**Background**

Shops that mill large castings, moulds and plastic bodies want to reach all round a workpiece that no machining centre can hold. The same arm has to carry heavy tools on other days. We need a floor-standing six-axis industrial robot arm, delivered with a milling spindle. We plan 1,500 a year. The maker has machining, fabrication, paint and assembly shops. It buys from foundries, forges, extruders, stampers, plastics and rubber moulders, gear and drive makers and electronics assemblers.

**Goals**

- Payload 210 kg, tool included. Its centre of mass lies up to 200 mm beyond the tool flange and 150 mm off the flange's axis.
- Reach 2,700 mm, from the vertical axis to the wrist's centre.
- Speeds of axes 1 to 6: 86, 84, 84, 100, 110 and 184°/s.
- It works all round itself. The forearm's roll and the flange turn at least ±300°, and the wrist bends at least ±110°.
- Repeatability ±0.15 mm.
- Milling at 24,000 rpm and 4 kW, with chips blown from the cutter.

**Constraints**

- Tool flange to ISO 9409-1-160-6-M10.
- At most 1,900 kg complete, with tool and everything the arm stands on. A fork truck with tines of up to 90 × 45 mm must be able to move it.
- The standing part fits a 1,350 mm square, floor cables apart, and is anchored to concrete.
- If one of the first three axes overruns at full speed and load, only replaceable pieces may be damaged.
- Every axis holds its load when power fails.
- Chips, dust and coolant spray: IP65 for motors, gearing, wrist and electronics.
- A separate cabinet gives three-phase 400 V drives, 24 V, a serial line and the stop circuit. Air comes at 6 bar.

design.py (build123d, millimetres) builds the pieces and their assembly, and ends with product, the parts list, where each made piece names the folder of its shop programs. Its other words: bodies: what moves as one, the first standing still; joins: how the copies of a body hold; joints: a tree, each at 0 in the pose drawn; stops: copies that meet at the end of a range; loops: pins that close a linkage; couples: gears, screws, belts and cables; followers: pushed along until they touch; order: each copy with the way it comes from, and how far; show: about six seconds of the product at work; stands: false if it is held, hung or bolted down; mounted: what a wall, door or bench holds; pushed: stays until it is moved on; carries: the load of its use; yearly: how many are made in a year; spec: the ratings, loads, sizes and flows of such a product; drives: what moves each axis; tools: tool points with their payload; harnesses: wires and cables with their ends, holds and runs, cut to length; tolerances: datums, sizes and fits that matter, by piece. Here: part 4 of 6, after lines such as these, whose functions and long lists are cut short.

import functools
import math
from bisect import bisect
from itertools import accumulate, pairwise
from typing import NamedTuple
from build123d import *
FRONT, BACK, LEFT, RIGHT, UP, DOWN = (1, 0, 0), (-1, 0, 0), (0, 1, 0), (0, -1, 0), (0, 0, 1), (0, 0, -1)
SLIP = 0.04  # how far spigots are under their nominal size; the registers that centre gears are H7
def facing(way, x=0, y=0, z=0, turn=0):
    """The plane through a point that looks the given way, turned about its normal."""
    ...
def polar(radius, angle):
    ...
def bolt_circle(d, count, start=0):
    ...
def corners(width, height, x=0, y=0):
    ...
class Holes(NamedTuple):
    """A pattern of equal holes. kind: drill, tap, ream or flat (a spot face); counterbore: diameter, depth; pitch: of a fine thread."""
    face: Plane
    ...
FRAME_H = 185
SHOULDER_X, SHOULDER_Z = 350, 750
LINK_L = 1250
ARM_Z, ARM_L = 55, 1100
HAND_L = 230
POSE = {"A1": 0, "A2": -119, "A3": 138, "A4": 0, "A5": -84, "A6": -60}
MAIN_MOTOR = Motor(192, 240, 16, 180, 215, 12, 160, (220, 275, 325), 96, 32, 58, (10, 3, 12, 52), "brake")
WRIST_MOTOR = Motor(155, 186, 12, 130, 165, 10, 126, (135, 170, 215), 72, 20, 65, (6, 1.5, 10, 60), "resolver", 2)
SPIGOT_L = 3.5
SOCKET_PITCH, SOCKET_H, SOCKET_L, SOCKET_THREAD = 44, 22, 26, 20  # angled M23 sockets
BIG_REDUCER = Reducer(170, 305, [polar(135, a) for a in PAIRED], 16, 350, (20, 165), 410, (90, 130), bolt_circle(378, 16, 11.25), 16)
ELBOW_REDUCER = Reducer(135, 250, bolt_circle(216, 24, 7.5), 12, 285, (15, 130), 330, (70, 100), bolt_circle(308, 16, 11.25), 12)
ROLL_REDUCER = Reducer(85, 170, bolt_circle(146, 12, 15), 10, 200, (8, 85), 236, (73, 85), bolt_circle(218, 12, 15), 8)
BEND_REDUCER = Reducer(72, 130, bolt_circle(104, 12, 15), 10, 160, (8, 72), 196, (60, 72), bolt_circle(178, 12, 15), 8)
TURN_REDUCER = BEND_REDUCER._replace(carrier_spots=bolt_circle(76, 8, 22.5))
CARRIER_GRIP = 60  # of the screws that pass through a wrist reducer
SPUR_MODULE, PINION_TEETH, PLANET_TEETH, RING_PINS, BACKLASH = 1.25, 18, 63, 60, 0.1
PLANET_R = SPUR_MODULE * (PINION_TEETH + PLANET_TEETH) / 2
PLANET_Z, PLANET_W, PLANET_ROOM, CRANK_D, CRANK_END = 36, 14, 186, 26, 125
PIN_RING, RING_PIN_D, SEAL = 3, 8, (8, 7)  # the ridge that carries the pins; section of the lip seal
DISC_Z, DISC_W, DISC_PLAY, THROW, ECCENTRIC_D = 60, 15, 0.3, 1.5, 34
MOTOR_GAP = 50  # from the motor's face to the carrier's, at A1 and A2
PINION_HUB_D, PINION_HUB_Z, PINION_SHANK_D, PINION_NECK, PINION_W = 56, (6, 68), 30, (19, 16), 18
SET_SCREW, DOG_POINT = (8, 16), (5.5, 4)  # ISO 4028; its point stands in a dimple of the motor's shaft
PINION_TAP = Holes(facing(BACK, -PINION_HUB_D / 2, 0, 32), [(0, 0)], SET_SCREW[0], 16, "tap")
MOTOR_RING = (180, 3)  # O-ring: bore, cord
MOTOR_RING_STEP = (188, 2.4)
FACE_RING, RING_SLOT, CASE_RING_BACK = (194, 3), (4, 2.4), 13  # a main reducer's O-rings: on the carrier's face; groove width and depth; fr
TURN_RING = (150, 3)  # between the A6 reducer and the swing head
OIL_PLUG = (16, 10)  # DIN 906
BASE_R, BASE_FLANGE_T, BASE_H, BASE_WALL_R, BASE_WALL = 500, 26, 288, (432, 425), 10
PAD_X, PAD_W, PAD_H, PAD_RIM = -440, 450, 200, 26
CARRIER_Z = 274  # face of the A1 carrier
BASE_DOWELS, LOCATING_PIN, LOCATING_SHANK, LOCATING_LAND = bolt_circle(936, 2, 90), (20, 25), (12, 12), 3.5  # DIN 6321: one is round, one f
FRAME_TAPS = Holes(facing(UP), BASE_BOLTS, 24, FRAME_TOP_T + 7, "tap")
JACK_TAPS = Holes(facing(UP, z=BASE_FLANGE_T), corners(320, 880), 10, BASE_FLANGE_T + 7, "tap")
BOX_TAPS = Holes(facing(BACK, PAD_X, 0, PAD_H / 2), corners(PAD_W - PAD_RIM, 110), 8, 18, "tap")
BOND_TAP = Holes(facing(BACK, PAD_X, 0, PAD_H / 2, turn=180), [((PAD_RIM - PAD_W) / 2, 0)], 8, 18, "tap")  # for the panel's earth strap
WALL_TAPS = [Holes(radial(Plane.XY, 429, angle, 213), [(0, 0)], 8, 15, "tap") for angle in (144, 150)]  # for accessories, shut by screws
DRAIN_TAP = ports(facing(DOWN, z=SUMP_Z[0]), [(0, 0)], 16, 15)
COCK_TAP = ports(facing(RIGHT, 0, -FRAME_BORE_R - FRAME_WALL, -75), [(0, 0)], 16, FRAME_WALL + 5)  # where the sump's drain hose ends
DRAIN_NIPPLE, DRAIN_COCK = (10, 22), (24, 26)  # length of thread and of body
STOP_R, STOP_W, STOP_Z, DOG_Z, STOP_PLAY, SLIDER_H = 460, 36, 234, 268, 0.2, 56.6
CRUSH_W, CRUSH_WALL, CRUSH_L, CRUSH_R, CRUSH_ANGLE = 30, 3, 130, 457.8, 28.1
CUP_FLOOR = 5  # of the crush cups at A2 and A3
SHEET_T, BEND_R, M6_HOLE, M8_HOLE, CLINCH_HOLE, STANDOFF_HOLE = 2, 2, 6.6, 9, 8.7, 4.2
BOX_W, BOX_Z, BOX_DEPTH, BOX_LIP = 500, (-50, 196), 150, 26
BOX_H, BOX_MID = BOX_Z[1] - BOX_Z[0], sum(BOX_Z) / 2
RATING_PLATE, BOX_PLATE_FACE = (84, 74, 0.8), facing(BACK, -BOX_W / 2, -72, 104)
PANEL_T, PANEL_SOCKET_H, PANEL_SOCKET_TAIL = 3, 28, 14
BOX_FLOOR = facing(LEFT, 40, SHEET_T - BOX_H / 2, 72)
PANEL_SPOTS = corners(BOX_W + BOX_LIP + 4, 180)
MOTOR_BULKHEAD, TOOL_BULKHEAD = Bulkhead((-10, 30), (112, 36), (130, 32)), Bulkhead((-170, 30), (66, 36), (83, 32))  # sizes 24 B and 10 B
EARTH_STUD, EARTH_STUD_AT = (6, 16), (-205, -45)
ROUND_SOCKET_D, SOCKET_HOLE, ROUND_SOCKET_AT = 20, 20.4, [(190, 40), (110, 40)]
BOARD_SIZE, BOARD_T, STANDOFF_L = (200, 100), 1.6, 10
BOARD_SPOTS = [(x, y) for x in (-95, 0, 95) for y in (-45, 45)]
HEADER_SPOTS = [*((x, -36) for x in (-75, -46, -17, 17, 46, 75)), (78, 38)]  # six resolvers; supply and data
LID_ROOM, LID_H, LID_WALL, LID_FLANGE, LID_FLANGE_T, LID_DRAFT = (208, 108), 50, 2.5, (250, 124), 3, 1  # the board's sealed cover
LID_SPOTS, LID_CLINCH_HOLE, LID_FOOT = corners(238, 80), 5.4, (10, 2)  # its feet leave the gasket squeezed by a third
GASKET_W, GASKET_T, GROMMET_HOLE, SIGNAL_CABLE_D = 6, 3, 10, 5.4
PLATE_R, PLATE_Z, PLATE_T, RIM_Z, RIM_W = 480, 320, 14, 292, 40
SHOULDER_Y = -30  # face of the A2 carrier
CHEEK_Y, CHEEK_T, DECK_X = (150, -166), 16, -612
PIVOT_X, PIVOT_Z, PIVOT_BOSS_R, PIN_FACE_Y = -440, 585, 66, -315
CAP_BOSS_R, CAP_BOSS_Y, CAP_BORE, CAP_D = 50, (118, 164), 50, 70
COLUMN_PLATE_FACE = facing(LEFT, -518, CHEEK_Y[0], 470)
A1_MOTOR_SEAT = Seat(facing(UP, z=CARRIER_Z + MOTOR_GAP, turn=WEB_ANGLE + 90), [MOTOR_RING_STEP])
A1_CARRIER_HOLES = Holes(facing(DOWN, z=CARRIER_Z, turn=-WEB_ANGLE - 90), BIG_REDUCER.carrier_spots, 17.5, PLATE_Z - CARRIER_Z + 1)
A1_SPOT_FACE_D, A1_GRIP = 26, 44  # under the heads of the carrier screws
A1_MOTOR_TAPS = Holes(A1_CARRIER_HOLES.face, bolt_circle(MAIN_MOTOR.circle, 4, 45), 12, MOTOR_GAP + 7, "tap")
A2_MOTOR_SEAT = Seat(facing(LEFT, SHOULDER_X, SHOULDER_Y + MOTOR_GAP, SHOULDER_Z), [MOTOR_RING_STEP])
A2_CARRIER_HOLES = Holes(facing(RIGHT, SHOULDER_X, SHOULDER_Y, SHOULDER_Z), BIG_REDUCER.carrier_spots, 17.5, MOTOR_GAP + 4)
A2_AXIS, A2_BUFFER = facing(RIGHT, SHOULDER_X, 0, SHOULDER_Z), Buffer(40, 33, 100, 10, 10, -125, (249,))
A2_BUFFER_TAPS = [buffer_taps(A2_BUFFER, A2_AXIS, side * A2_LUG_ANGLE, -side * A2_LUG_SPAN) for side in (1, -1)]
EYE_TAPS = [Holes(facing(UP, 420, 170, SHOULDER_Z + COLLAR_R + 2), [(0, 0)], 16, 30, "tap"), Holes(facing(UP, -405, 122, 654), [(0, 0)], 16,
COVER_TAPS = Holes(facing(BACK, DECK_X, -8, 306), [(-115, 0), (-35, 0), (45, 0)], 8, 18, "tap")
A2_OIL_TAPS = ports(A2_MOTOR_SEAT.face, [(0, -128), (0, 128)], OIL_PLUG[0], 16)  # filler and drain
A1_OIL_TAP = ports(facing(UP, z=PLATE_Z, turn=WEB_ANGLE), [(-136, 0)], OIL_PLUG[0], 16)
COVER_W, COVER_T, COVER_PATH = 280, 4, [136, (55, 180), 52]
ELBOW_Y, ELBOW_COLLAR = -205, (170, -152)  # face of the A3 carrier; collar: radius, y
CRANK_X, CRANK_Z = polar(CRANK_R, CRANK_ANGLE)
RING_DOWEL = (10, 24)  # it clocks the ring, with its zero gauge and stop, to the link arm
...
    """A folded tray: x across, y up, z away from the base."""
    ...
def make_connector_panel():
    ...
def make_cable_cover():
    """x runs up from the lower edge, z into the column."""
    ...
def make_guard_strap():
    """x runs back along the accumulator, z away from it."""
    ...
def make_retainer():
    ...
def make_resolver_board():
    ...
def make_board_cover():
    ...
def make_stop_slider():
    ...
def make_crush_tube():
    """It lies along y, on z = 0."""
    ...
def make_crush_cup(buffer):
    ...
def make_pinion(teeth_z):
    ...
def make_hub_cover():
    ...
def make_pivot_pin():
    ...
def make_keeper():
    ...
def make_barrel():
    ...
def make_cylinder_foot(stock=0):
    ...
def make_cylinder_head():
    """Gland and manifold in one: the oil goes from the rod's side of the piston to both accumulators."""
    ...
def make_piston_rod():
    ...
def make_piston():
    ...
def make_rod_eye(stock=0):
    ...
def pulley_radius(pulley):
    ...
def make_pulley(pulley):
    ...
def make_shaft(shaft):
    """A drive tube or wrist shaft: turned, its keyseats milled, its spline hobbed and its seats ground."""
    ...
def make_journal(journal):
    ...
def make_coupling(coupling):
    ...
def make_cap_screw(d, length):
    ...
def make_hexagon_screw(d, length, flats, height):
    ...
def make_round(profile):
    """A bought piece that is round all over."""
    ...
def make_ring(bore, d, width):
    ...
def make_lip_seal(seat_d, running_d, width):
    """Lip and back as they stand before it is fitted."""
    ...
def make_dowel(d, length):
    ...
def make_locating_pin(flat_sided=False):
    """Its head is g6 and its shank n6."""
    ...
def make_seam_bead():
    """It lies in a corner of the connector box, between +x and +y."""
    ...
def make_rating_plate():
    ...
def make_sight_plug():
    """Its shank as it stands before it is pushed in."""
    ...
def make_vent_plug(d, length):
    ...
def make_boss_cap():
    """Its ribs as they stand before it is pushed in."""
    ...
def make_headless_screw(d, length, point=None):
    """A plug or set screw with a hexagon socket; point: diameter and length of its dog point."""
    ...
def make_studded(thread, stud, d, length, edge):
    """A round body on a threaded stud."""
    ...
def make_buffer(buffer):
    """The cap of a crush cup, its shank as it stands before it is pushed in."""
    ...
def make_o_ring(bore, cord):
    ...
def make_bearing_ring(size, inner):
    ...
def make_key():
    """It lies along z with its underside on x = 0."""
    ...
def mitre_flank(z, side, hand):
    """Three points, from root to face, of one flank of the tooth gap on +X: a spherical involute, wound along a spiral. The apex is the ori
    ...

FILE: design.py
def make_mitre_gear(bore, hand=1):
    """A spiral mitre gear. hand: 1 right, -1 left."""
    outer = MITRE_MODULE * MITRE_TEETH / math.sqrt(2)
    (toe_z, toe_r), (heel_z, heel_r) = polar(outer - MITRE_FACE, MITRE_CONES[2]), polar(outer + 0.5, MITRE_CONES[0] - 4)
    tip_r, (hub_r, neck_r) = MITRE_TIP_D / 2, (bore / 2 + wall for wall in MITRE_HUB_WALLS)
    sections = []
    for k in range(5):
        left, right = (mitre_flank(toe_z - 1 + (heel_z - toe_z + 1) * k / 4, side, hand) for side in (1, -1))
        sections.append(Wire([Edge.make_three_point_arc(*left), Edge.make_line(left[2], right[2]), Edge.make_three_point_arc(*right[::-1]), Edge.make_line(right[0], left[0])]))
    with BuildPart() as gear:
        revolve(Plane.YZ * outline(chamfered([(bore / 2, toe_z), (toe_r, toe_z), (tip_r, tip_r * toe_z / toe_r), (tip_r, MITRE_MODULE * MITRE_TEETH - tip_r), (heel_r, heel_z), (hub_r, heel_z),
                                              (hub_r, MITRE_BACK), (neck_r, MITRE_BACK), (neck_r, MITRE_Z[1]), (bore / 2, MITRE_Z[1])], 9)), Axis.Z)
        with PolarLocations(0, MITRE_TEETH):
            add(Solid.make_loft(sections), mode=Mode.SUBTRACT)
        add(keyway(bore, 0, MITRE_Z[1]), mode=Mode.SUBTRACT)
    return gear.part


def belt_side(wheels):
    """The face inside a band that runs anticlockwise round wheels (centre, radius); one on its back has a negative radius."""
    spans = []
    for (a, a_r), (b, b_r) in pairwise([*wheels, wheels[0]]):
        out = (b - a).normalized().rotate(Axis.Z, -math.degrees(math.acos((a_r - b_r) / (b - a).length)))
        spans.append(Edge.make_line(a + out * a_r, b + out * b_r))
    return Face(Wire([*spans, *(Edge.make_tangent_arc(a @ 1, a % 1, b @ 0) for a, b in pairwise([*spans, spans[0]]))]))


def make_belt(pulley, centres, *idlers):
    """Round a pulley at the origin and one behind it. The teeth are left out"""
    r = pulley_radius(pulley)
    with BuildPart() as belt:
        with BuildSketch(Plane.XY.offset((PULLEY_W - BELT_W) / 2)):
            for t, mode in ((BELT_T, Mode.ADD), (0, Mode.SUBTRACT)):
                add(belt_side([(Vector(), r + t), (Vector(-centres, 0), r + t), *((idler, t - BELT_T - IDLER[1] / 2) for idler in idlers)]), mode=mode)
        extrude(amount=BELT_W)
    return belt.part


def make_idler_hub():
    """The screw passes through it off centre; z = 0 is the face of its boss."""
    length = SHAFT_END - IDLER_Y
    with BuildPart() as hub:
        add([rod(IDLER[0] + 4, 0, length, facing(UP, IDLER_THROW)), Pos(IDLER_THROW, 0, length - PULLEY_W) * make_bearing_ring(IDLER, True)])
        add(drilled(Holes(facing(UP, z=length), [(0, 0)], 8.4, length, counterbore=(14, length - IDLER_GRIP))), mode=Mode.SUBTRACT)
        add(drilled(Holes(facing(UP, z=length), [(IDLER_THROW, -12), (IDLER_THROW, 12)], 3, 5)), mode=Mode.SUBTRACT)  # for a pin spanner
    return hub.part


def make_circlip():
    bore, d, thickness = CIRCLIP
    with BuildPart() as clip:
        add(sector(bore / 2, d / 2, 0, thickness, 165))
        add([rod(2.5, 0, thickness, facing(UP, *polar(bore / 2 + 2, angle))) for angle in (-159, 159)], mode=Mode.SUBTRACT)
    return clip.part


def motor_sketch(motor, less=0):
    """The square body, fluted where the key reaches the screws."""
    with BuildSketch() as case:
        Rectangle(motor.body - less, motor.body - less)
        with Locations(bolt_circle(motor.circle, 4, 45)):
            Circle(1.8 * motor.screw, mode=Mode.SUBTRACT)
    return case.sketch


def make_stator(motor):
    """Flange, housing and winding; z = 0 is the flange's face and the shaft points to +z."""
    with BuildPart() as stator:
        with BuildSketch():
            Rectangle(motor.flange, motor.flange)
            Circle(motor.flange_d / 2, mode=Mode.INTERSECT)
            with Locations(bolt_circle(motor.circle, 4, 45)):
                if motor.slide:
                    SlotCenterToCenter(2 * motor.slide, 1.1 * motor.screw, mode=Mode.SUBTRACT)
                else:
                    Circle(0.55 * motor.screw, mode=Mode.SUBTRACT)
        extrude(amount=-motor.flange_t)
        extrude(motor_sketch(motor), -motor.ends[0])
        add(rod(motor.spigot - SLIP, 0, SPIGOT_L))
        add([rod(motor.shaft_d + 3.06, -motor.ends[0], SPIGOT_L), rod(motor.rotor_d + 2, 19.9 - motor.ends[0], -24.9)], mode=Mode.SUBTRACT)
    return stator.part


def make_brake(motor):
    with BuildPart() as brake:
        extrude(Pos(0, 0, -motor.ends[0]) * motor_sketch(motor, 4), motor.ends[0] - motor.ends[1])
        add([rod(motor.shaft_d + 5, -motor.ends[1], 0), rod(motor.rotor_d + 2, -motor.ends[0] - 12.3, 0), *(rod(SOCKET_THREAD, -10, 0, face) for face in socket_faces(motor))], mode=Mode.SUBTRACT)
    return brake.part


def socket_faces(motor):
    y, ends = (motor.body / 2 - 2, motor.ends[:2]) if motor.sockets_on == "brake" else (motor.body / 2, motor.ends[1:])
    return [Plane((side * SOCKET_PITCH / 2, y, -sum(ends) / 2), UP, LEFT) for side in (-1, 1)]


def make_resolver(motor):
    with BuildPart() as resolver:
        extrude(Pos(0, 0, -motor.ends[1]) * motor_sketch(motor), motor.ends[1] - motor.ends[2] + 4)
        chamfer(resolver.faces().sort_by(Axis.Z)[0].edges(), 2)
        add([rod(d, -motor.ends[2], -motor.ends[1], facing(UP, *spot)) for d, spot in zip((motor.body / 2, 12, 12, 12, 12), [(0, 0), *bolt_circle(0.76 * motor.body, 4)])])
        add([rod(motor.shaft_d + 4, -motor.ends[1] - 21, 0), *(rod(SOCKET_THREAD, -10, 0, face) for face in socket_faces(motor))], mode=Mode.SUBTRACT)
    return resolver.part


def make_rotor(motor):
    """Shaft, magnets, brake disc and key."""
    width, height, start, end = motor.key
    with BuildPart() as rotor:
        add(turned(chamfered([(0, 0), (motor.shaft_d / 2, 0), (motor.shaft_d / 2, motor.shaft_l), (0, motor.shaft_l)], 2)))
        add([rod(motor.shaft_d + 3, -motor.ends[1] - 20, PINION_HUB_Z[0]), rod(motor.rotor_d, 20 - motor.ends[0], -25), rod(motor.rotor_d, -motor.ends[0] - 12, -motor.ends[0] - 4)])
        with BuildSketch(Plane((0, 0, (start + end) / 2), UP, FRONT)):
            SlotOverall(end - start, width)
        extrude(amount=motor.shaft_d / 2 + height)
        if motor == MAIN_MOTOR:
            add(bosses(PINION_TAP, DOG_POINT[0], SET_SCREW[1]), mode=Mode.SUBTRACT)
    return rotor.part


def make_motor_socket():
    with BuildPart() as socket:
        add([rod(SOCKET_THREAD, -8, 0), rod(24, 0, SOCKET_H)])
        add(rod(27, -14, SOCKET_L, facing(FRONT, z=SOCKET_H)))
    return socket.part


def main_bearing(reducer):
    """The size of a reducer's two output bearings, and where they start."""
    first, third = reducer.case_z[0] + SEAL[1] + 1, reducer.length // 3
    return (reducer.carrier_d, reducer.carrier_d + 0.6 * (reducer.case_d - reducer.carrier_d), third - 1 - first), (first, 2 * third + 3)


def pillars(reducer):
    """The posts that join the carrier's two flanges through the discs: diameter and places."""
    return 0.14 * reducer.carrier_d, bolt_circle(0.68 * reducer.carrier_d, 6, 30)


def make_reducer_case(reducer):
    (start, end), (low, high), bore_r, r = reducer.case_z, reducer.flange_z, reducer.carrier_d / 2 + 0.03, (reducer.case_d - SLIP) / 2
    flange_r, third = (reducer.flange_d - SLIP) / 2, reducer.length / 3
    tail = [(r, high), (r, end)] if high < end else []
    with BuildPart() as case:
        add(turned([(bore_r + SEAL[0], start), (r - 1, start), (r, start + 1), (r, low), (flange_r, low), (flange_r, high), *tail, (bore_r, end), (bore_r, 2 * third),
                    (bore_r - PIN_RING, 2 * third), (bore_r - PIN_RING, third), (bore_r, third), (bore_r, start + SEAL[1]), (bore_r + SEAL[0], start + SEAL[1])]))
        add([rod(1.1 * reducer.case_screw, low, high, facing(UP, *spot)) for spot in reducer.case_spots], mode=Mode.SUBTRACT)
        (_, bearing_d, width), seats = main_bearing(reducer)
        add([rod(bearing_d, z, z + width) for z in seats], mode=Mode.SUBTRACT)
        if reducer in (BIG_REDUCER, ELBOW_REDUCER):
            add([rod(RING_PIN_D, DISC_Z, DISC_Z + 2 * DISC_W, facing(UP, *spot)) for spot in bolt_circle(reducer.carrier_d - 2 * PIN_RING, RING_PINS)])
            add(sleeve(reducer.case_d, reducer.case_d - 2 * RING_SLOT[1], -RING_SLOT[0] / 2, RING_SLOT[0] / 2, facing(UP, z=end - CASE_RING_BACK)), mode=Mode.SUBTRACT)
        if reducer == TURN_REDUCER:
            add(sleeve(sum(TURN_RING) + RING_SLOT[0], sum(TURN_RING) - RING_SLOT[0], end - RING_SLOT[1], end), mode=Mode.SUBTRACT)
    return case.part


def make_reducer_seal(reducer):
    r, start = reducer.carrier_d / 2, reducer.case_z[0]
    return make_round([(r, start), (r + SEAL[0] + 0.03, start), (r + SEAL[0] + 0.03, start + SEAL[1]), (r + 2, start + SEAL[1])])


def make_carrier(reducer, input_d=0):
    """The output flange. A main axis has planets in a recess; a wrist axis has an input shaft, and on A4 and A5 its screws pass through."""
    r, third = (reducer.carrier_d - SLIP) / 2, reducer.length / 3
    with BuildPart() as carrier:
        add(turned(chamfered([(0, 0), (r, 0), (r, third - 0.05), (r - PIN_RING, third - 0.05), (r - PIN_RING, 2 * third + 0.05), (r, 2 * third + 0.05), (r, reducer.length - 1),
                              (0, reducer.length - 1)], 1)))
        spots = [facing(UP, *spot) for spot in reducer.carrier_spots]
        if input_d:
            add([rod(input_d + 0.06, 0, reducer.length), rod(input_d + 16.2, third + 4.9, 2 * third + 0.1)], mode=Mode.SUBTRACT)
        else:
            add([rod(PLANET_ROOM, 0, PLANET_Z + PLANET_W + 0.1), rod(PINION_SHANK_D + 6, 0, reducer.length)], mode=Mode.SUBTRACT)
            add([rod(CRANK_D + 0.06, 0, CRANK_END + 0.1, facing(UP, *spot)) for spot in bolt_circle(2 * PLANET_R, 3)], mode=Mode.SUBTRACT)
            add(sleeve(sum(FACE_RING) + RING_SLOT[0], sum(FACE_RING) - RING_SLOT[0], 0, RING_SLOT[1]), mode=Mode.SUBTRACT)
            gap, (post_d, posts) = (DISC_Z - 0.1, DISC_Z + 2 * DISC_W + 0.1), pillars(reducer)
            add(rod(reducer.carrier_d, *gap) - [rod(post_d, *gap, facing(UP, *spot)) for spot in posts], mode=Mode.SUBTRACT)
        if reducer in (ROLL_REDUCER, BEND_REDUCER):
            add([hole for spot in spots for hole in (rod(11, 0, CARRIER_GRIP, spot), rod(17, CARRIER_GRIP, reducer.length, spot))], mode=Mode.SUBTRACT)
        else:
            add([rod(reducer.carrier_screw, 0, 2 * reducer.carrier_screw, spot) for spot in spots], mode=Mode.SUBTRACT)
    return carrier.part


def make_planet():
    """A spur wheel on its crankshaft with two eccentrics."""
    with BuildPart() as planet:
        extrude(Pos(0, 0, PLANET_Z) * spur_section(PLANET_TEETH), PLANET_W, dir=UP)
        add(rod(CRANK_D, PLANET_Z, CRANK_END))
        add([rod(ECCENTRIC_D, z, z + DISC_W, facing(UP, throw)) for throw, z in ((THROW, DISC_Z), (-THROW, DISC_Z + DISC_W))])
    return planet.part


def make_cycloid_disc(reducer):
    """It has one lobe fewer than the case has pins."""
    ring_r, (post_d, posts), count, lobes = reducer.carrier_d / 2 - PIN_RING, pillars(reducer), 8 * (RING_PINS - 1), []
    for k in range(count):
        turn = 360 * (k - 0.7 * math.sin(k * math.pi / 4)) / count
        pin, crank = Vector(polar(ring_r, turn)), Vector(polar(THROW, RING_PINS * turn))
        lobes.append(pin - crank - (pin - crank * RING_PINS).normalized() * (RING_PIN_D / 2 + DISC_PLAY))
    with BuildPart() as disc:
        with BuildSketch(Plane.XY.offset(0.7)):
            add(Face(Wire([Edge.make_spline(lobes, periodic=True)])))
            for d, spots in ((PINION_SHANK_D + 9, [(0, 0)]), (ECCENTRIC_D + 0.1, bolt_circle(2 * PLANET_R, 6)), (post_d + 2 * THROW + 1, posts)):
                with Locations(spots):
                    Circle(d / 2, mode=Mode.SUBTRACT)
        extrude(amount=DISC_W - 1.4)
    return disc.part

def make_reducer_input(reducer, d, end, key_z=0, collar_z=0):
    """With a collar and a keyseat, with a key, or hollow and splined."""
    third = reducer.length / 3
    with BuildPart() as shaft:
        add([turned(chamfered([(0, 21), (d / 2, 21), (d / 2, end), (0, end)], 2)), rod(d + 16, third + 5, 2 * third)])
        if collar_z:
            add(rod(GEAR_COLLAR_D, reducer.length + 1, collar_z))
            add(keyseat(SHAFT_D, key_z), mode=Mode.SUBTRACT)
        elif key_z:
            with BuildSketch(Plane((0, 0, key_z), UP, FRONT)):
                SlotOverall(KEY_L, KEY_W)
            extrude(amount=d / 2 + KEY_H - KEY_DEPTH)
        else:
            with BuildSketch(Plane.XY.offset(end)):
                Circle(d)
                add(spline_section(ROLL_SPLINE), mode=Mode.SUBTRACT)
            extrude(amount=-30, mode=Mode.SUBTRACT)
            add(rod(SHAFT_D + 3, 0, end), mode=Mode.SUBTRACT)
    return shaft.part


def make_accumulator():
    r, neck_r, stud_r = VESSEL_D / 2, 20, VESSEL_TAPS.d / 2
    return make_round([(4, -16), (stud_r, -16), (stud_r, 0), (neck_r, 0), (neck_r, 24), (r, 24, 44), (r, VESSEL_L - 18, 40), (26, VESSEL_L - 18), (26, VESSEL_L, 6), (0, VESSEL_L),
                       (0, VESSEL_L - 28), (r - 8, VESSEL_L - 28, 34), (r - 8, 34, 38), (4, 34)])


def make_pressure_gauge():
    with BuildPart() as gauge:
        add([rod(PRESSURE_PORT.d, -10, 0), rod(22, 0, 4)])
        add(turned([(0, 4), (25, 4), (25, 20, 2), (21, 20), (21, 18), (0, 18)]))
    return gauge.part


def make_hose_fitting(stud, length, shut=False):
    with BuildPart() as fitting:
        add(make_hexagon_screw(DRAIN_TAP.d, stud, 22, 8))
        add(rod(18, 0, length))
        add(rod(6, -stud, length - 4 * shut), mode=Mode.SUBTRACT)
    return fitting.part


def make_nipple(thread, stud, flats, d, length):
    """A grease nipple or test coupling: a stud, a hexagon and a round end."""
    with BuildPart() as nipple:
        add(make_hexagon_screw(thread, stud, flats, length / 3))
        add(turned([(0, 0), (d / 2, 0), (d / 2, length, d / 4), (0, length)]))
    return nipple.part


def make_zero_gauge():
    with BuildPart() as gauge:
        add([make_studded(GAUGE_THREAD, 10, GAUGE_D, GAUGE_L, 3), rod(3, -GAUGE_EAR_T, 0)])
    return gauge.part


def make_gasket():
    with BuildPart() as gasket:
        with BuildSketch():
            RectangleRounded(LID_ROOM[0] + 2 * GASKET_W, LID_ROOM[1] + 2 * GASKET_W, 4 + GASKET_W)
            RectangleRounded(*LID_ROOM, 4, mode=Mode.SUBTRACT)
        extrude(amount=GASKET_T)
    return gasket.part


def make_grommet():
    """z = 0 is the outside of the wall."""
    bore_r, r = SIGNAL_CABLE_D / 2, GROMMET_HOLE / 2
    return make_round([(bore_r, -LID_WALL - 2), (r, -LID_WALL - 2), (r + 1, -LID_WALL), (r, -LID_WALL), (r, 0), (r + 2, 0), (r + 2, 2, 1), (bore_r, 2)])


def nozzle_line():
    straight, radius, angle, last = NOZZLE_PATH
    with BuildLine(Plane.XZ) as line:
        Line((0, NOZZLE_H / 2), (straight, NOZZLE_H / 2))
        bend = CenterArc((straight, NOZZLE_H / 2 - radius), radius, 90, -angle)
        Line(bend @ 1, bend @ 1 + (bend % 1) * last)
    return line.wire()


def make_air_inlet():
    """The hose goes in at the top; the stud is blind."""
    line = nozzle_line()
    start, tip = facing(FRONT, z=NOZZLE_H / 2), Plane(line @ 1, LEFT, line % 1)
    with BuildPart() as inlet:
        add(make_studded(NOZZLE_TAP.d, 10, 30, NOZZLE_H, 5))
        for d, mode in zip(NOZZLE_TUBE, (Mode.ADD, Mode.SUBTRACT)):
            with BuildSketch(start):
                Circle(d / 2)
            sweep(path=line, mode=mode)
        add(turned([(JET_D / 2, 0), (NOZZLE_TUBE[0] / 2, 0), (JET_D / 2 + 0.5, 6), (JET_D / 2, 6)], tip))
        add(rod(NOZZLE_TUBE[1] + 0.5, NOZZLE_H / 2 - 3, NOZZLE_H), mode=Mode.SUBTRACT)
    return inlet.part


def make_eye_bolt():
    """DIN 580 M16, for lifting the column; the whole robot goes by the frame's fork pockets."""
    with BuildPart() as eye:
        add(turned([(0, -27), (8, -27), (8, 0), (17.5, 0), (17.5, 6), (10, 12), (0, 12)]))
        with Locations((0, 0, 33)):
            Torus(24.5, 7, rotation=(90, 0, 90))
    return eye.part


def make_clamp(bore, size=CLAMP, spots=CLAMP_SCREWS):
    length, width, height = size
    with BuildPart() as clamp:
        with BuildSketch(Plane.YZ):
            add(outline([(-width / 2, 0), (width / 2, 0), (width / 2, height, 3), (-width / 2, height, 3)]))
            with Locations((0, height / 2)):
                Circle(bore / 2, mode=Mode.SUBTRACT)
        extrude(amount=length / 2, both=True)
        add([rod(6.6, 0, height, facing(UP, *spot)) for spot in spots], mode=Mode.SUBTRACT)
    return clamp.part


def make_clamp_plate():
    with BuildPart() as plate:
        with BuildSketch():
            Rectangle(*CLAMP[:2])
            with Locations(CLAMP_SCREWS):
                Circle(CLAMP_TAPS[1].d / 2, mode=Mode.SUBTRACT)
        extrude(amount=CLAMP_PLATE_T)
    return plate.part


def make_gland():
    r = GLAND_THREAD[0] / 2
    with BuildPart() as gland:
        with BuildSketch():
            RegularPolygon(r + 3.5, 6, major_radius=False)
        extrude(amount=8)
        add(turned([(0, -9), (r, -9), (r, 4), (r + 2, 4), (r + 2, GLAND_L, 10), (0, GLAND_L)]))
        add(turned([(0, -9), (r - 4, -9), (BRANCH_D / 2, 12), (BRANCH_D / 2, GLAND_L), (0, GLAND_L)]), mode=Mode.SUBTRACT)
    return gland.part


def make_power_socket(bulkhead):
    with BuildPart() as socket:
        with BuildSketch():
            RectangleRounded(bulkhead.screws[0] + 11, bulkhead.screws[1] + 12, 4)
            with Locations(corners(*bulkhead.screws)):
                Circle(2, mode=Mode.SUBTRACT)
        extrude(amount=8)
        with BuildSketch():
            RectangleRounded(bulkhead.screws[0] - 10, 43, 5)
        extrude(amount=PANEL_SOCKET_H)
        with BuildSketch():
            RectangleRounded(bulkhead.cut_out[0] - 1, bulkhead.cut_out[1] - 1, 2)
        extrude(amount=-PANEL_SOCKET_TAIL)
    return socket.part


def make_tool_socket():
    side, thickness = TOOL_SOCKET_FLANGE
    with BuildPart() as socket:
        with BuildSketch():
            RectangleRounded(side, side, 3)
            with Locations(TOOL_SOCKET_TAPS.spots):
                Circle(M3_HOLE / 2, mode=Mode.SUBTRACT)
        extrude(amount=thickness)
        add([rod(ROUND_SOCKET_D, -PANEL_SOCKET_TAIL, 0), rod(23, 0, PANEL_SOCKET_H)])
    return socket.part


def make_round_socket(mouth_r, bore_r=0):
    r = ROUND_SOCKET_D / 2
    return make_round([(bore_r, -PANEL_SOCKET_TAIL), (r, -PANEL_SOCKET_TAIL), (r, 0), (16, 0), (16, 4), (mouth_r, 4), (mouth_r, PANEL_SOCKET_H), (bore_r, PANEL_SOCKET_H)])


def make_nut(d, flats, height):
    with BuildPart() as nut:
        with BuildSketch():
            RegularPolygon(flats / 2, 6, major_radius=False)
            Circle(d / 2, mode=Mode.SUBTRACT)
        extrude(amount=height)
    return nut.part


def make_valve_terminal():
    width, length, height = VALVE_BLOCK
    with BuildPart() as terminal:
        with BuildSketch():
            RectangleRounded(width, length, 4)
            with Locations(VALVE_TAPS.spots):
                Circle(3.3, mode=Mode.SUBTRACT)
        extrude(amount=height)
        with BuildSketch(Plane.XY.offset(height)):
            with GridLocations(0, VALVE_PITCH, 1, 6):
                RectangleRounded(width - 6, VALVE_PITCH - 3, 3)
        extrude(amount=VALVE_H)
    return terminal.part


def make_hose_mast():
    with BuildPart() as mast:
        add(make_studded(MAST_TAP.d, 16, MAST_D, MAST_L, 2))
        add(rod(10, MAST_L - 16, MAST_L), mode=Mode.SUBTRACT)
    return mast.part


def make_hose_guide():
    with BuildPart() as guide:
        with BuildSketch(Plane.YZ):
            RectangleRounded(GUIDE_W, GUIDE_W, 10, align=(Align.CENTER, Align.MIN))
            with Locations((0, GUIDE_W / 2)):
                Circle(CONDUIT_D / 2, mode=Mode.SUBTRACT)
        extrude(amount=22, both=True)
        add(rod(10, -14, 0))
    return guide.part


def make_spindle():
    """z = 0 is its flange's face; the nose points to +z."""
    nose = BRACKET_X[1] - BRACKET_X[0] + 20
    with BuildPart() as spindle:
        add(turned([(0, -SPINDLE_TAIL + 40), (SPINDLE_D / 2, -SPINDLE_TAIL + 40), (SPINDLE_D / 2, -10), (BRACKET_R - 1, -10), (BRACKET_R - 1, 0), (55.98, 0), (55.98, 30), (54, 32),
                    (54, 190), (43, 215), (43, nose, 6), (20.03, nose), (20.03, 150.1), (36, 150.1), (36, -100.1), (0, -100.1)]))
        add([rod(6.6, -10, 0, facing(UP, *spot)) for spot in BRACKET_TAPS.spots], mode=Mode.SUBTRACT)
    return spindle.part


def make_spindle_cap():
    with BuildPart() as cap:
        add(turned([(0, -SPINDLE_TAIL), (SPINDLE_D / 2, -SPINDLE_TAIL, 6), (SPINDLE_D / 2, 40 - SPINDLE_TAIL), (0, 40 - SPINDLE_TAIL)]))
        add([rod(d, -SPINDLE_TAIL - SPINDLE_PORT_L, -SPINDLE_TAIL, facing(UP, *spot)) for d, spot in zip((26, 14, 14, 14), SPINDLE_PORTS)])
    return cap.part


def make_spindle_shaft():
    end = SPINDLE_NOSE + 50
    return make_round([(0, -100), (35, -100), (35, 150), (20, 150), (20, end - 26), (25, end - 26), (25, end, 5), (CUTTER[0] / 2, end), (CUTTER[0] / 2, end - 40), (0, end - 40)])


# ---- Where the links and units stand ----
FLIP = Rot(180, 0, 0)
BASE = Pos(0, 0, FRAME_H) * Rot(0, 0, 90)
COLUMN = BASE * Rot(0, 0, POSE["A1"])
LINK = COLUMN * Pos(SHOULDER_X, 0, SHOULDER_Z) * Rot(0, POSE["A2"], 0)
ARM = LINK * Pos(LINK_L, 0, 0) * Rot(0, POSE["A3"], 0)
FORK = ARM * Pos(ARM_L, 0, ARM_Z) * Rot(POSE["A4"], 0, 0)
HEAD = FORK * Rot(0, POSE["A5"], 0)
HAND = HEAD * Pos(HAND_L, 0, 0) * Rot(0, 90, 0) * Rot(0, 0, POSE["A6"])
TOOL = HAND * Rot(0, 0, TOOL_TURN)


def on(frame, face, lift=0):
    return frame * face.location * Pos(0, 0, lift)


def screws(frame, holes, grip=0):
    """The places of the screws in a pattern of holes, their heads so far over its face."""
    return [on(frame, holes.face, grip) * Pos(spot) for spot in holes.spots]


def seated(frame, spot_faces):
    """The places of the screws whose heads bear on these spot faces."""
    return screws(frame, spot_faces, -spot_faces.depth)


def key_place(frame, d, z):
    return frame * Pos(d / 2 - KEY_DEPTH, 0, z)


BOX = on(BASE, Plane((PAD_X, 0, BOX_MID), RIGHT, BACK))
EARTH = screws(BASE, JACK_TAPS)[2]
PANEL = BOX * Pos(0, 0, BOX_DEPTH + PANEL_T)
BOARD = on(BOX, BOX_FLOOR, STANDOFF_L - SHEET_T)
LID = on(BOX, BOX_FLOOR)
GROMMETS = [LID * Pos(*spot, LID_FOOT[1] + LID_H + LID_WALL) for spot in HEADER_SPOTS]
STUD, BOND = PANEL * Pos(EARTH_STUD_AT) * FLIP, screws(BASE, BOND_TAP, SHEET_T)[0]
MAIN_MOTORS = [on(COLUMN, A1_MOTOR_SEAT.face) * FLIP * Rot(0, 0, 180), on(COLUMN, A2_MOTOR_SEAT.face) * FLIP * Rot(0, 0, 180), on(ARM, A3_MOTOR_SEAT.face) * FLIP * Rot(0, 0, 180)]
BIG_REDUCERS = [motor * Pos(0, 0, MOTOR_GAP) for motor in MAIN_MOTORS[:2]]
BIG_CASES = [on(BASE, facing(DOWN, z=CARRIER_Z)), on(LINK, facing(RIGHT, y=SHOULDER_Y))]
A3_REDUCER = on(LINK, facing(LEFT, LINK_L, ELBOW_Y))
A3_CASE = on(ARM, facing(LEFT, y=ELBOW_Y))
CRANKS = [(carrier, RING_PINS * (carrier.inverse() * case).orientation.Z) for carrier, case in zip((*BIG_REDUCERS, A3_REDUCER), (*BIG_CASES, A3_CASE))]
PLANETS = [carrier * Pos(spot) * Rot(0, 0, turn) for carrier, turn in CRANKS for spot in bolt_circle(2 * PLANET_R, 3)]
DISCS = [carrier * Pos(*polar(THROW, turn + 180 * k), DISC_Z + k * DISC_W) * Rot(0, 0, 180 * k) for carrier, turn in CRANKS for k in (0, 1)]
MAIN_ROTORS = [carrier * Rot(0, 0, -turn * PLANET_TEETH / PINION_TEETH) * motor
               for (carrier, turn), motor in zip(CRANKS, [Pos(0, 0, -MOTOR_GAP)] * 2 + [Pos(0, 0, A3_MOTOR_Y - ELBOW_Y) * FLIP])]
WRIST_MOTORS = [on(ARM, seat.face) * FLIP * Rot(0, 0, 180) for seat in WRIST_MOTOR_SEATS]
SOCKETS = [on(frame, face) * Rot(0, 0, turn) for frame, motor, turn in zip((*MAIN_MOTORS, *WRIST_MOTORS), [MAIN_MOTOR] * 3 + [WRIST_MOTOR] * 3, (0, 0, 0, 25, -25, 0))
           for face in socket_faces(motor)]
TUBES = on(ARM, facing(FRONT, z=ARM_Z))
ROLL_PLANE, BEND_PLANE = TUBES * Pos(0, 0, ROLL_BELT_X), TUBES * Pos(0, 0, BEND_BELT_X)
HOUSING = TUBES * Pos(0, 0, ARM_FRONT)
A4_REDUCER = on(FORK, FORK_CARRIER_TAPS.face)
A4_CASE = TUBES * Pos(0, 0, ARM_L + FORK_CARRIER_X) * FLIP
A5_CASE, A5_REDUCER = on(FORK, HEAD_CARRIER_TAPS.face), on(HEAD, HEAD_CARRIER_TAPS.face)
A6_CASE, A6_REDUCER = on(HEAD, facing(BACK, HAND_L - FLANGE_L)), HAND * Pos(0, 0, -FLANGE_L) * FLIP
CARTRIDGES = [on(FORK, apex) for apex in APEXES]
CROSS_SHAFTS = [cartridge * Rot(0, 0, 180 / MITRE_TEETH) for cartridge in (*CARTRIDGES[1:3], on(HEAD, APEXES[3]))]
TURN_INPUT = on(FORK, facing(FRONT, TURN_APEX))
IDLER_HUBS = [screws(FORK, taps)[0] * Rot(0, 0, turn) for taps, turn in zip(IDLER_TAPS, IDLER_TURNS)]
IDLERS = [hub * Pos(IDLER_THROW, 0, SHAFT_END - PULLEY_W - IDLER_Y) for hub in IDLER_HUBS]
WRIST_BELTS = [on(FORK, taps.face, SHAFT_END - PULLEY_W - IDLER_Y) for taps in IDLER_TAPS]
WRIST_COVERS = [on(FORK, taps.face) for taps in WRIST_COVER_TAPS]
CRANK = (COLUMN.inverse() * LINK * Pos(CRANK_X, 0, CRANK_Z)).position
BALANCE_L = math.hypot(CRANK.X - PIVOT_X, CRANK.Z - PIVOT_Z)
CYLINDER = COLUMN * Pos(PIVOT_X, BALANCE_Y, PIVOT_Z) * Rot(90, 0, math.degrees(math.atan2(CRANK.Z - PIVOT_Z, CRANK.X - PIVOT_X)))
BARREL = on(CYLINDER, facing(FRONT))
MANIFOLD = BARREL * Pos(0, 0, BARREL_X[1])
PISTON_X = BALANCE_L - ROD_EYE_L - ROD_L - PISTON_L
PINS = [on(COLUMN, COLUMN_PIN_SEAT.face), on(LINK, LINK_PIN_SEAT.face)]
EYES = [CYLINDER, CYLINDER * Pos(BALANCE_L, 0, 0)]
CRUSH_TUBES = [BASE * Rot(0, 0, side * CRUSH_ANGLE) * Pos(CRUSH_R, 0, STOP_Z) for side in (1, -1)]
A2_BUFFERS, A3_BUFFERS = ([place for taps in flanks for place in screws(frame, taps)] for frame, flanks in ((COLUMN, A2_BUFFER_TAPS), (ARM, A3_BUFFER_TAPS)))
A5_BUFFERS = [on(FORK, taps.face) for taps in A5_BUFFER_TAPS]
OIL_PLUGS = [place for frame, *patterns in ((COLUMN, A1_OIL_TAP, A2_OIL_TAPS), (MANIFOLD, OIL_PORTS[1]), (LINK, A3_OIL_TAPS), (FORK, *FORK_OIL_TAPS), (HEAD, *HEAD_OIL_TAPS), (MANIFOLD, OIL_PORTS[0]))
             for taps in patterns for place in screws(frame, taps)]
GAUGES = [on(frame, taps.face) for frame, taps in zip((COLUMN, LINK, LINK, FORK, FORK, HEAD), GAUGE_TAPS)]
HUB_COVERS = [on(LINK, seat.face) for seat in HUB_SEATS]
CLAMP_FRAMES = [BASE, COLUMN, COLUMN, COLUMN, ARM, ARM]
CLAMPS = [on(frame, taps.face) for frame, taps in zip(CLAMP_FRAMES, CLAMP_TAPS)]
EARTHS = [on(frame, taps.face) for frame, taps in zip((BASE, COLUMN, COLUMN, LINK, LINK, ARM, ARM, FORK), EARTH_TAPS)]
LEAD_SOCKET = on(on(ARM, ANGLE_TAPS.face), facing(FRONT, ANGLE_PATH[0] + ANGLE_PATH[1][1] + ANGLE_T, 0, ANGLE_SOCKET_Z))
VALVES = on(ARM, VALVE_FACE, VALVE_PLATE_T)
GUIDE = on(ARM, MAST_TAP.face, MAST_L)
LEAD_CLAMPS = [on(frame, taps.face) for frame, taps in zip((FORK, TOOL * Pos(0, 0, ADAPTER_L)), LEAD_CLAMP_TAPS)]
BRACKET = TOOL * Pos(0, 0, ADAPTER_L + TOOL_PLATE_T)
SPINDLE = on(BRACKET, BRACKET_SEAT.face) * FLIP
NOZZLE = on(BRACKET, NOZZLE_TAP.face)

if __name__ == "__main__":
    screw, ring = functools.cache(make_cap_screw), functools.cache(make_bearing_ring)

    def each(places, piece):
        return [place * piece for place in places]

    def at(frames, z):
        return [frame * Pos(0, 0, z) for frame in frames]

    def round_about(frames, spots, z, turn=Location()):
        return [frame * Pos(*spot, z) * turn for frame in frames for spot in spots]

    def main_bearings(cases, reducer):
        size, seats = main_bearing(reducer)
        return each([case * Pos(0, 0, z) for case in cases for z in seats], make_ring(*size))

    def case_rings(cases, reducer):
        return each(at(cases, reducer.case_z[1] - CASE_RING_BACK), make_o_ring(reducer.case_d - RING_SLOT[1] - FACE_RING[1], FACE_RING[1]))

    planet, key = make_planet(), make_key()
    idlers = [Vector(IDLER_AT) + polar(IDLER_THROW, turn) for turn in IDLER_TURNS]
    shaft_bearings = [cartridge * Pos(0, 0, z) for cartridge in CARTRIDGES for z in (CARTRIDGE_Z[0], OUTER_BEARING_Z)]
    wrist_screws = screws(HOUSING, HOUSING_TAPS, ARM_FLANGE_T) + screws(ARM, ARM_FRONT_TAPS, ARM_FLANGE_T)
    plate_dowels, bracket_dowels = screws(TOOL, PLATE_DOWELS, -PLATE_DOWELS.depth), round_about([BRACKET], BRACKET_DOWELS.spots, -BRACKET_DOWELS.depth, Rot(0, 0, 90))
    assembly = Compound(children=[
        BASE * make_floor_frame(),  # Floor frame-1
        BASE * Pos(BASE_DOWELS[0]) * make_locating_pin(),  # Base dowel-1
        BASE * Pos(BASE_DOWELS[1]) * make_locating_pin(flat_sided=True),  # Flat-sided dowel-1
        BASE * make_base(),  # Base-1
        *each(screws(BASE, FRAME_TAPS, BASE_FLANGE_T), make_hexagon_screw(24, 55, 36, 15)),  # Base bolt
        BASE * Pos(0, 0, STOP_Z) * make_stop_slider(),  # Stop slider-1
        *each(CRUSH_TUBES, make_crush_tube()),  # Crush tube
        *each(at(CRUSH_TUBES, CRUSH_WALL), screw(6, 12)),  # Crush tube screw
        *each([on(BASE, taps.face) for taps in WALL_TAPS], screw(8, 10)),  # Wall screw
        BOX * make_connector_box(),  # Connector box-1
        *each([BOX * Pos(spot) * Rot(0, 0, 180 + 90 * k) for k, spot in enumerate(corners(BOX_W - 2 * SHEET_T, BOX_H - 2 * SHEET_T))], make_seam_bead()),  # Seam bead
        *each([on(BOX, BOX_PLATE_FACE), on(COLUMN, COLUMN_PLATE_FACE)], make_rating_plate()),  # Rating plate
        *each(screws(BASE, BOX_TAPS, SHEET_T), screw(8, 16)),  # Box screw
        *each(round_about([BOX], PANEL_SPOTS, BOX_DEPTH - SHEET_T, FLIP), make_round([(3, -0.9), (4.35, -0.9), (4.35, 0), (5.5, 0), (5.5, 4), (3, 4)])),  # Clinch nut
        *each(round_about([BOARD], BOARD_SPOTS, -STANDOFF_L), make_ring(3, STANDOFF_HOLE, STANDOFF_L)),  # Standoff
        BOARD * make_resolver_board(),  # Resolver board-1
        *each(round_about([BOARD], BOARD_SPOTS, BOARD_T), screw(3, 6)),  # Board screw
        *each(round_about([LID], LID_SPOTS, -SHEET_T, FLIP), make_round([(2, -0.9), (2.7, -0.9), (2.7, 0), (3.95, 0), (3.95, 2), (2, 2)])),  # Cover nut
        LID * make_gasket(),  # Cover gasket-1
        LID * make_board_cover(),  # Board cover-1
        *each(GROMMETS, make_grommet()),  # Grommet
        *each(round_about([LID], LID_SPOTS, LID_FOOT[1] + LID_FLANGE_T), screw(4, 10)),  # Board cover screw
        PANEL * Pos(0, 0, -PANEL_T) * make_connector_panel(),  # Connector panel-1
        *each(round_about([PANEL], PANEL_SPOTS, 0), screw(6, 10)),  # Panel screw
        PANEL * Pos(MOTOR_BULKHEAD.spot) * make_power_socket(MOTOR_BULKHEAD),  # Power socket-1
        PANEL * Pos(TOOL_BULKHEAD.spot) * make_power_socket(TOOL_BULKHEAD),  # Tool power socket-1
        *each([PANEL * Pos(*spot, -PANEL_T) * FLIP for socket in (MOTOR_BULKHEAD, TOOL_BULKHEAD) for spot in corners(*socket.screws, *socket.spot)], screw(4, 10)),  # Socket screw
        PANEL * Pos(ROUND_SOCKET_AT[0]) * make_round_socket(13),  # Data socket-1
        PANEL * Pos(ROUND_SOCKET_AT[1]) * make_round_socket(10, 3),  # Air coupling-1
        *each([*round_about([PANEL], ROUND_SOCKET_AT, -PANEL_T, FLIP), LEAD_SOCKET * Pos(0, 0, -ANGLE_T) * FLIP], make_nut(ROUND_SOCKET_D, 24, 4)),  # Socket nut
        STUD * make_dowel(*EARTH_STUD),  # Earth stud-1
        STUD * Pos(0, 0, PANEL_T) * make_ring(6.4, 12, 1.6),  # Stud washer-1
        STUD * Pos(0, 0, PANEL_T + 1.6) * make_nut(6, 10, 5.2),  # Stud nut-1
        BOND * make_ring(8.4, 16, 1.6),  # Bond washer-1
        BOND * Pos(0, 0, 1.6) * screw(8, 16),  # Bond screw-1
        *each(BIG_CASES, make_reducer_case(BIG_REDUCER)),  # Main reducer case
        *each(BIG_REDUCERS, make_carrier(BIG_REDUCER)),  # Main reducer carrier
        *each(BIG_CASES, make_reducer_seal(BIG_REDUCER)),  # Main reducer seal
        *case_rings(BIG_CASES, BIG_REDUCER),  # Main reducer case O-ring
        *each(at(BIG_REDUCERS, RING_SLOT[1] / 2), make_o_ring(*FACE_RING)),  # Main reducer face O-ring
        *each(PLANETS[:6], planet),  # Main reducer planet
        *each(DISCS[:4], make_cycloid_disc(BIG_REDUCER)),  # Main reducer disc
        *main_bearings(BIG_CASES, BIG_REDUCER),  # Main reducer bearing
        *each(round_about(BIG_CASES[:1], BIG_REDUCER.case_spots, BIG_REDUCER.flange_z[0], FLIP), screw(16, 65)),  # Base case screw
        *each(round_about(BIG_CASES[1:], BIG_REDUCER.case_spots, BIG_REDUCER.flange_z[0], FLIP), screw(16, 75)),  # Shoulder case screw
        *each(screws(COLUMN, A1_CARRIER_HOLES, -A1_GRIP) + screws(COLUMN, A2_CARRIER_HOLES, -MOTOR_GAP), FLIP * screw(16, 75)),  # Main carrier screw
        COLUMN * make_column(),  # Column-1
        on(COLUMN, Plane((DECK_X - COVER_T, COVER_TAPS.face.origin.Y, RIM_Z), UP, FRONT)) * make_cable_cover(),  # Cable cover-1
        *each(screws(COLUMN, COVER_TAPS, COVER_T), screw(8, 16)),  # Cable cover screw

        *each([on(COLUMN, taps.face) * Rot(0, 0, turn) for taps, turn in zip(EYE_TAPS, (-20, 30))], make_eye_bolt()),  # Eye bolt
        on(COLUMN, facing(LEFT, PIVOT_X, CAP_BOSS_Y[1], PIVOT_Z)) * make_boss_cap(),  # Boss cap-1
        *each(MAIN_MOTORS, make_stator(MAIN_MOTOR)),  # Main motor stator
        *each(MAIN_ROTORS, make_rotor(MAIN_MOTOR)),  # Main motor rotor
        *each(MAIN_MOTORS, make_brake(MAIN_MOTOR)),  # Main motor brake
        *each(MAIN_MOTORS, make_resolver(MAIN_MOTOR)),  # Main motor resolver
        *each(at(MAIN_MOTORS, MOTOR_RING_STEP[1] / 2), make_o_ring(*MOTOR_RING)),  # Motor O-ring
        *each(round_about(MAIN_MOTORS, A1_MOTOR_TAPS.spots, -MAIN_MOTOR.flange_t, FLIP), screw(12, 35)),  # Main motor screw
        *each(MAIN_ROTORS[:2], make_pinion(MAIN_PINION_Z)),  # Main pinion
        MAIN_ROTORS[2] * make_pinion(ELBOW_PINION_Z),  # Elbow pinion-1
        *each([on(rotor, PINION_TAP.face) for rotor in MAIN_ROTORS], make_headless_screw(*SET_SCREW, DOG_POINT)),  # Pinion screw
        *each(SOCKETS, make_motor_socket()),  # Motor socket
        LINK * make_link_arm(),  # Link arm-1
        LINK * make_stop_ring(),  # Stop ring-1
        *each(screws(LINK, LINK_DOWEL, -LINK_DOWEL.depth), make_dowel(*RING_DOWEL)),  # Ring dowel
        *each(A2_BUFFERS, make_crush_cup(A2_BUFFER)),  # Crush cup
        *each(at(A2_BUFFERS, CUP_FLOOR), screw(10, 25)),  # Crush cup screw
        *each(at(A2_BUFFERS, A2_BUFFER.length - A2_BUFFER.cap), make_buffer(A2_BUFFER)),  # Buffer
        *each(A3_BUFFERS, make_crush_cup(A3_BUFFER)),  # Elbow crush cup
        *each(at(A3_BUFFERS, CUP_FLOOR), screw(8, 20)),  # Elbow crush cup screw
        *each(at(A3_BUFFERS, A3_BUFFER.length - A3_BUFFER.cap), make_buffer(A3_BUFFER)),  # Elbow buffer
        *each(A5_BUFFERS, make_studded(*A5_BUFFER_STUD, *A5_BUFFER, 3)),  # Wrist buffer
        *each(HUB_COVERS, make_hub_cover()),  # Hub cover
        *each(round_about(HUB_COVERS, HUB_COVER_HOLES.spots, HUB_COVER_T), screw(6, 20)),  # Hub cover screw
        *each(at(HUB_COVERS, HUB_COVER_H), make_gland()),  # Gland
        *each(PINS, make_pivot_pin()),  # Pivot pin
        *each(round_about(PINS, PIN_HOLES.spots, PIN_FLANGE[1] - PIN_HOLES.counterbore[1]), screw(8, 25)),  # Pin screw
        *each(at(PINS, JOURNAL_Z), ring(EYE_BEARING, True)),  # Eye bearing inner
        *each(at(PINS, JOURNAL_Z), ring(EYE_BEARING, False)),  # Eye bearing outer
        *each([eye * side * Pos(0, 0, EYE_W / 2) * FLIP for eye in EYES for side in (Location(), FLIP)], make_lip_seal(EYE_SEAL[1], EYE_SEAL[0], EYE_SEAL[2])),  # Eye seal
        *each([on(eye, GREASE_TAP.face) for eye in EYES], make_nipple(GREASE_TAP.d, 5.5, 7, 6.5, 10.5)),  # Grease nipple
        *each([on(pin, PIN_TAP.face) for pin in PINS], make_keeper()),  # Keeper
        *each([on(pin, PIN_TAP.face, KEEPER_T) for pin in PINS], screw(12, 35)),  # Keeper screw
        CYLINDER * make_cylinder_foot(),  # Cylinder foot-1
        BARREL * make_barrel(),  # Barrel-1
        MANIFOLD * make_cylinder_head(),  # Cylinder head-1
        *each(seated(CYLINDER, FOOT_SPOT_FACES), screw(12, 40)),  # Foot screw
        *each(round_about([MANIFOLD], BARREL_SPOTS, HEAD_T), screw(12, 80)),  # Head screw
        MANIFOLD * Pos(0, 0, BARREL_GROOVE[2] / 2) * make_o_ring(*BARREL_RING),  # Barrel O-ring-1
        MANIFOLD * Pos(0, 0, HEAD_SEAT.steps[0][1] - ROD_BUSH_L) * make_ring(ROD_D + 0.06, HEAD_SEAT.steps[0][0] + BUSH_PRESS, ROD_BUSH_L),  # Rod bush-1
        on(MANIFOLD, WIPER_SEAT.face) * FLIP * make_lip_seal(WIPER_SEAT.steps[0][0], ROD_D, WIPER_SEAT.steps[0][1]),  # Rod wiper-1
        MANIFOLD * Pos(0, 0, HEAD_SEAT.steps[1][1] - ROD_SEAL_L) * make_lip_seal(HEAD_SEAT.steps[1][0], ROD_D, ROD_SEAL_L),  # Rod seal-1
        *each(screws(MANIFOLD, VESSEL_TAPS), make_accumulator()),  # Accumulator
        on(MANIFOLD, PRESSURE_PORT.face) * make_pressure_gauge(),  # Pressure gauge-1
        *each(screws(MANIFOLD, FILL_PORTS), make_nipple(FILL_PORTS.d, 10, 17, 16, 36)),  # Fill coupling
        on(MANIFOLD, STRAP_TAPS.face) * make_guard_strap(),  # Guard strap-1
        *each(screws(MANIFOLD, STRAP_TAPS, STRAP_T), screw(8, 16)),  # Strap screw
        BARREL * Pos(0, 0, PISTON_X) * make_piston(),  # Piston-1
        BARREL * Pos(0, 0, PISTON_X + (PISTON_L - PISTON_GROOVE[1]) / 2) * make_lip_seal(PISTON_GROOVE[0], CYLINDER_BORE, PISTON_GROOVE[1]),  # Piston seal-1
        BARREL * Pos(0, 0, PISTON_X + PISTON_L) * make_piston_rod(),  # Piston rod-1
        EYES[1] * make_rod_eye(),  # Rod eye-1
        *each(OIL_PLUGS, make_headless_screw(*OIL_PLUG)),  # Oil plug
        on(BASE, DRAIN_TAP.face) * make_hose_fitting(*DRAIN_NIPPLE),  # Drain nipple-1
        on(BASE, COCK_TAP.face) * make_hose_fitting(*DRAIN_COCK, shut=True),  # Drain coupling-1
        EARTH * make_ring(10.5, 20, 2),  # Earth washer-1
        EARTH * Pos(0, 0, 2) * make_hexagon_screw(10, 20, 16, 6.4),  # Earth screw-1
        A3_CASE * make_reducer_case(ELBOW_REDUCER),  # Elbow reducer case-1
        A3_REDUCER * make_carrier(ELBOW_REDUCER),  # Elbow reducer carrier-1
        A3_CASE * make_reducer_seal(ELBOW_REDUCER),  # Elbow reducer seal-1
        *case_rings([A3_CASE], ELBOW_REDUCER),  # Elbow reducer case O-ring
        A3_REDUCER * Pos(0, 0, RING_SLOT[1] / 2) * make_o_ring(*FACE_RING),  # Elbow reducer face O-ring-1
        *each(PLANETS[6:], planet),  # Elbow reducer planet
        *each(DISCS[4:], make_cycloid_disc(ELBOW_REDUCER)),  # Elbow reducer disc
        *main_bearings([A3_CASE], ELBOW_REDUCER),  # Elbow reducer bearing
        *each(round_about([A3_CASE], ELBOW_REDUCER.case_spots, ELBOW_REDUCER.flange_z[0], FLIP), screw(12, 55)),  # Elbow case screw
        *each(screws(LINK, LINK_CARRIER_HOLES), screw(12, 40)),  # Elbow carrier screw
        on(ARM, ARM_SEAT.face, -ARM_SEAT.steps[1][1] - 1) * FLIP * make_lip_seal(PINION_SEAL[1], PINION_SEAL[0], PINION_SEAL[2]),  # Pinion seal-1
        ARM * make_arm_housing(),  # Arm housing-1
        on(ARM, SIGHT_FACE) * make_sight_plug(),  # Sight plug-1
        *each([*(place * Pos(0, 0, -depth) for vents, depths in zip(ARM_CORE_VENTS, VENT_PLUG_DEPTHS) for place, depth in zip(screws(ARM, vents), depths)),
               *(place for vents in CHEEK_CORE_VENTS for place in screws(FORK, vents, -3))], make_vent_plug(EXPANDER_D, VENT_PLUG_L)),  # Blanking plug
        *each(screws(ARM, ARM_BREATHERS), make_vent_plug(ARM_BREATHERS.d + BUSH_PRESS, ARM_END_WALL - BREATHER_RECESS[1])),  # Vent filter
        ARM * make_hood(),  # Hood-1
        *each([on(ARM, taps.face) for taps in HOOD_TAPS], make_ring(*HOOD_SLEEVE)),  # Hood sleeve
        *each([on(ARM, taps.face, HOOD_SLEEVE[2]) for taps in HOOD_TAPS], make_ring(8.4, 24, 2)),  # Hood washer
        *each([on(ARM, taps.face, HOOD_SLEEVE[2] + 2) for taps in HOOD_TAPS], screw(8, 20)),  # Hood screw
        *each(WRIST_MOTORS, make_stator(WRIST_MOTOR)),  # Wrist motor stator
        *each([*WRIST_MOTORS[:2], TUBES * Pos(0, 0, ARM_REAR)], make_rotor(WRIST_MOTOR)),  # Wrist motor rotor
        *each(WRIST_MOTORS, make_brake(WRIST_MOTOR)),  # Wrist motor brake
        *each(WRIST_MOTORS, make_resolver(WRIST_MOTOR)),  # Wrist motor resolver
        *each(round_about(WRIST_MOTORS, WRIST_MOTOR_TAPS[0].spots, -WRIST_MOTOR.flange_t, FLIP), screw(10, 30)),  # Wrist motor screw
        *each([motor * Pos(0, 0, x + PULLEY_W - ARM_REAR) * FLIP for motor, x in zip(WRIST_MOTORS, (ROLL_BELT_X, BEND_BELT_X))], make_pulley(MOTOR_PULLEY)),  # Motor pulley
        ROLL_PLANE * make_pulley(ROLL_PULLEY),  # Roll pulley-1
        BEND_PLANE * make_pulley(BEND_PULLEY),  # Bend pulley-1
        *each([ROLL_PLANE * Rot(0, 0, -90), BEND_PLANE * Rot(0, 0, 90)], make_belt(MOTOR_PULLEY, MOTOR_PITCH)),  # Arm belt
        TUBES * make_shaft(ROLL_TUBE),  # Roll tube-1
        TUBES * make_shaft(BEND_TUBE),  # Bend tube-1
        TUBES * make_shaft(TURN_TUBE),  # Turn tube-1
        TUBES * make_journal(ROLL_JOURNAL),  # Roll journal-1
        TUBES * make_journal(BEND_JOURNAL),  # Bend journal-1
        TUBES * make_coupling(ROLL_COUPLING),  # Roll coupling-1
        TUBES * make_coupling(BEND_COUPLING),  # Bend coupling-1
        TUBES * make_coupling(TURN_COUPLING),  # Turn coupling-1
        ROLL_PLANE * Pos(0, 0, ROLL_PULLEY.length) * ring(ROLL_BEARING, True),  # Roll bearing inner-1
        ROLL_PLANE * Pos(0, 0, ROLL_PULLEY.length) * ring(ROLL_BEARING, False),  # Roll bearing outer-1
        on(ARM, RETAINER_TAPS.face) * make_retainer(),  # Retainer-1
        *each(screws(ARM, RETAINER_TAPS, RETAINER[2]), screw(6, 16)),  # Retainer screw
        ROLL_PLANE * Pos(0, 0, BEND_BEARING_Z) * ring(BEND_BEARING, True),  # Bend bearing inner-1
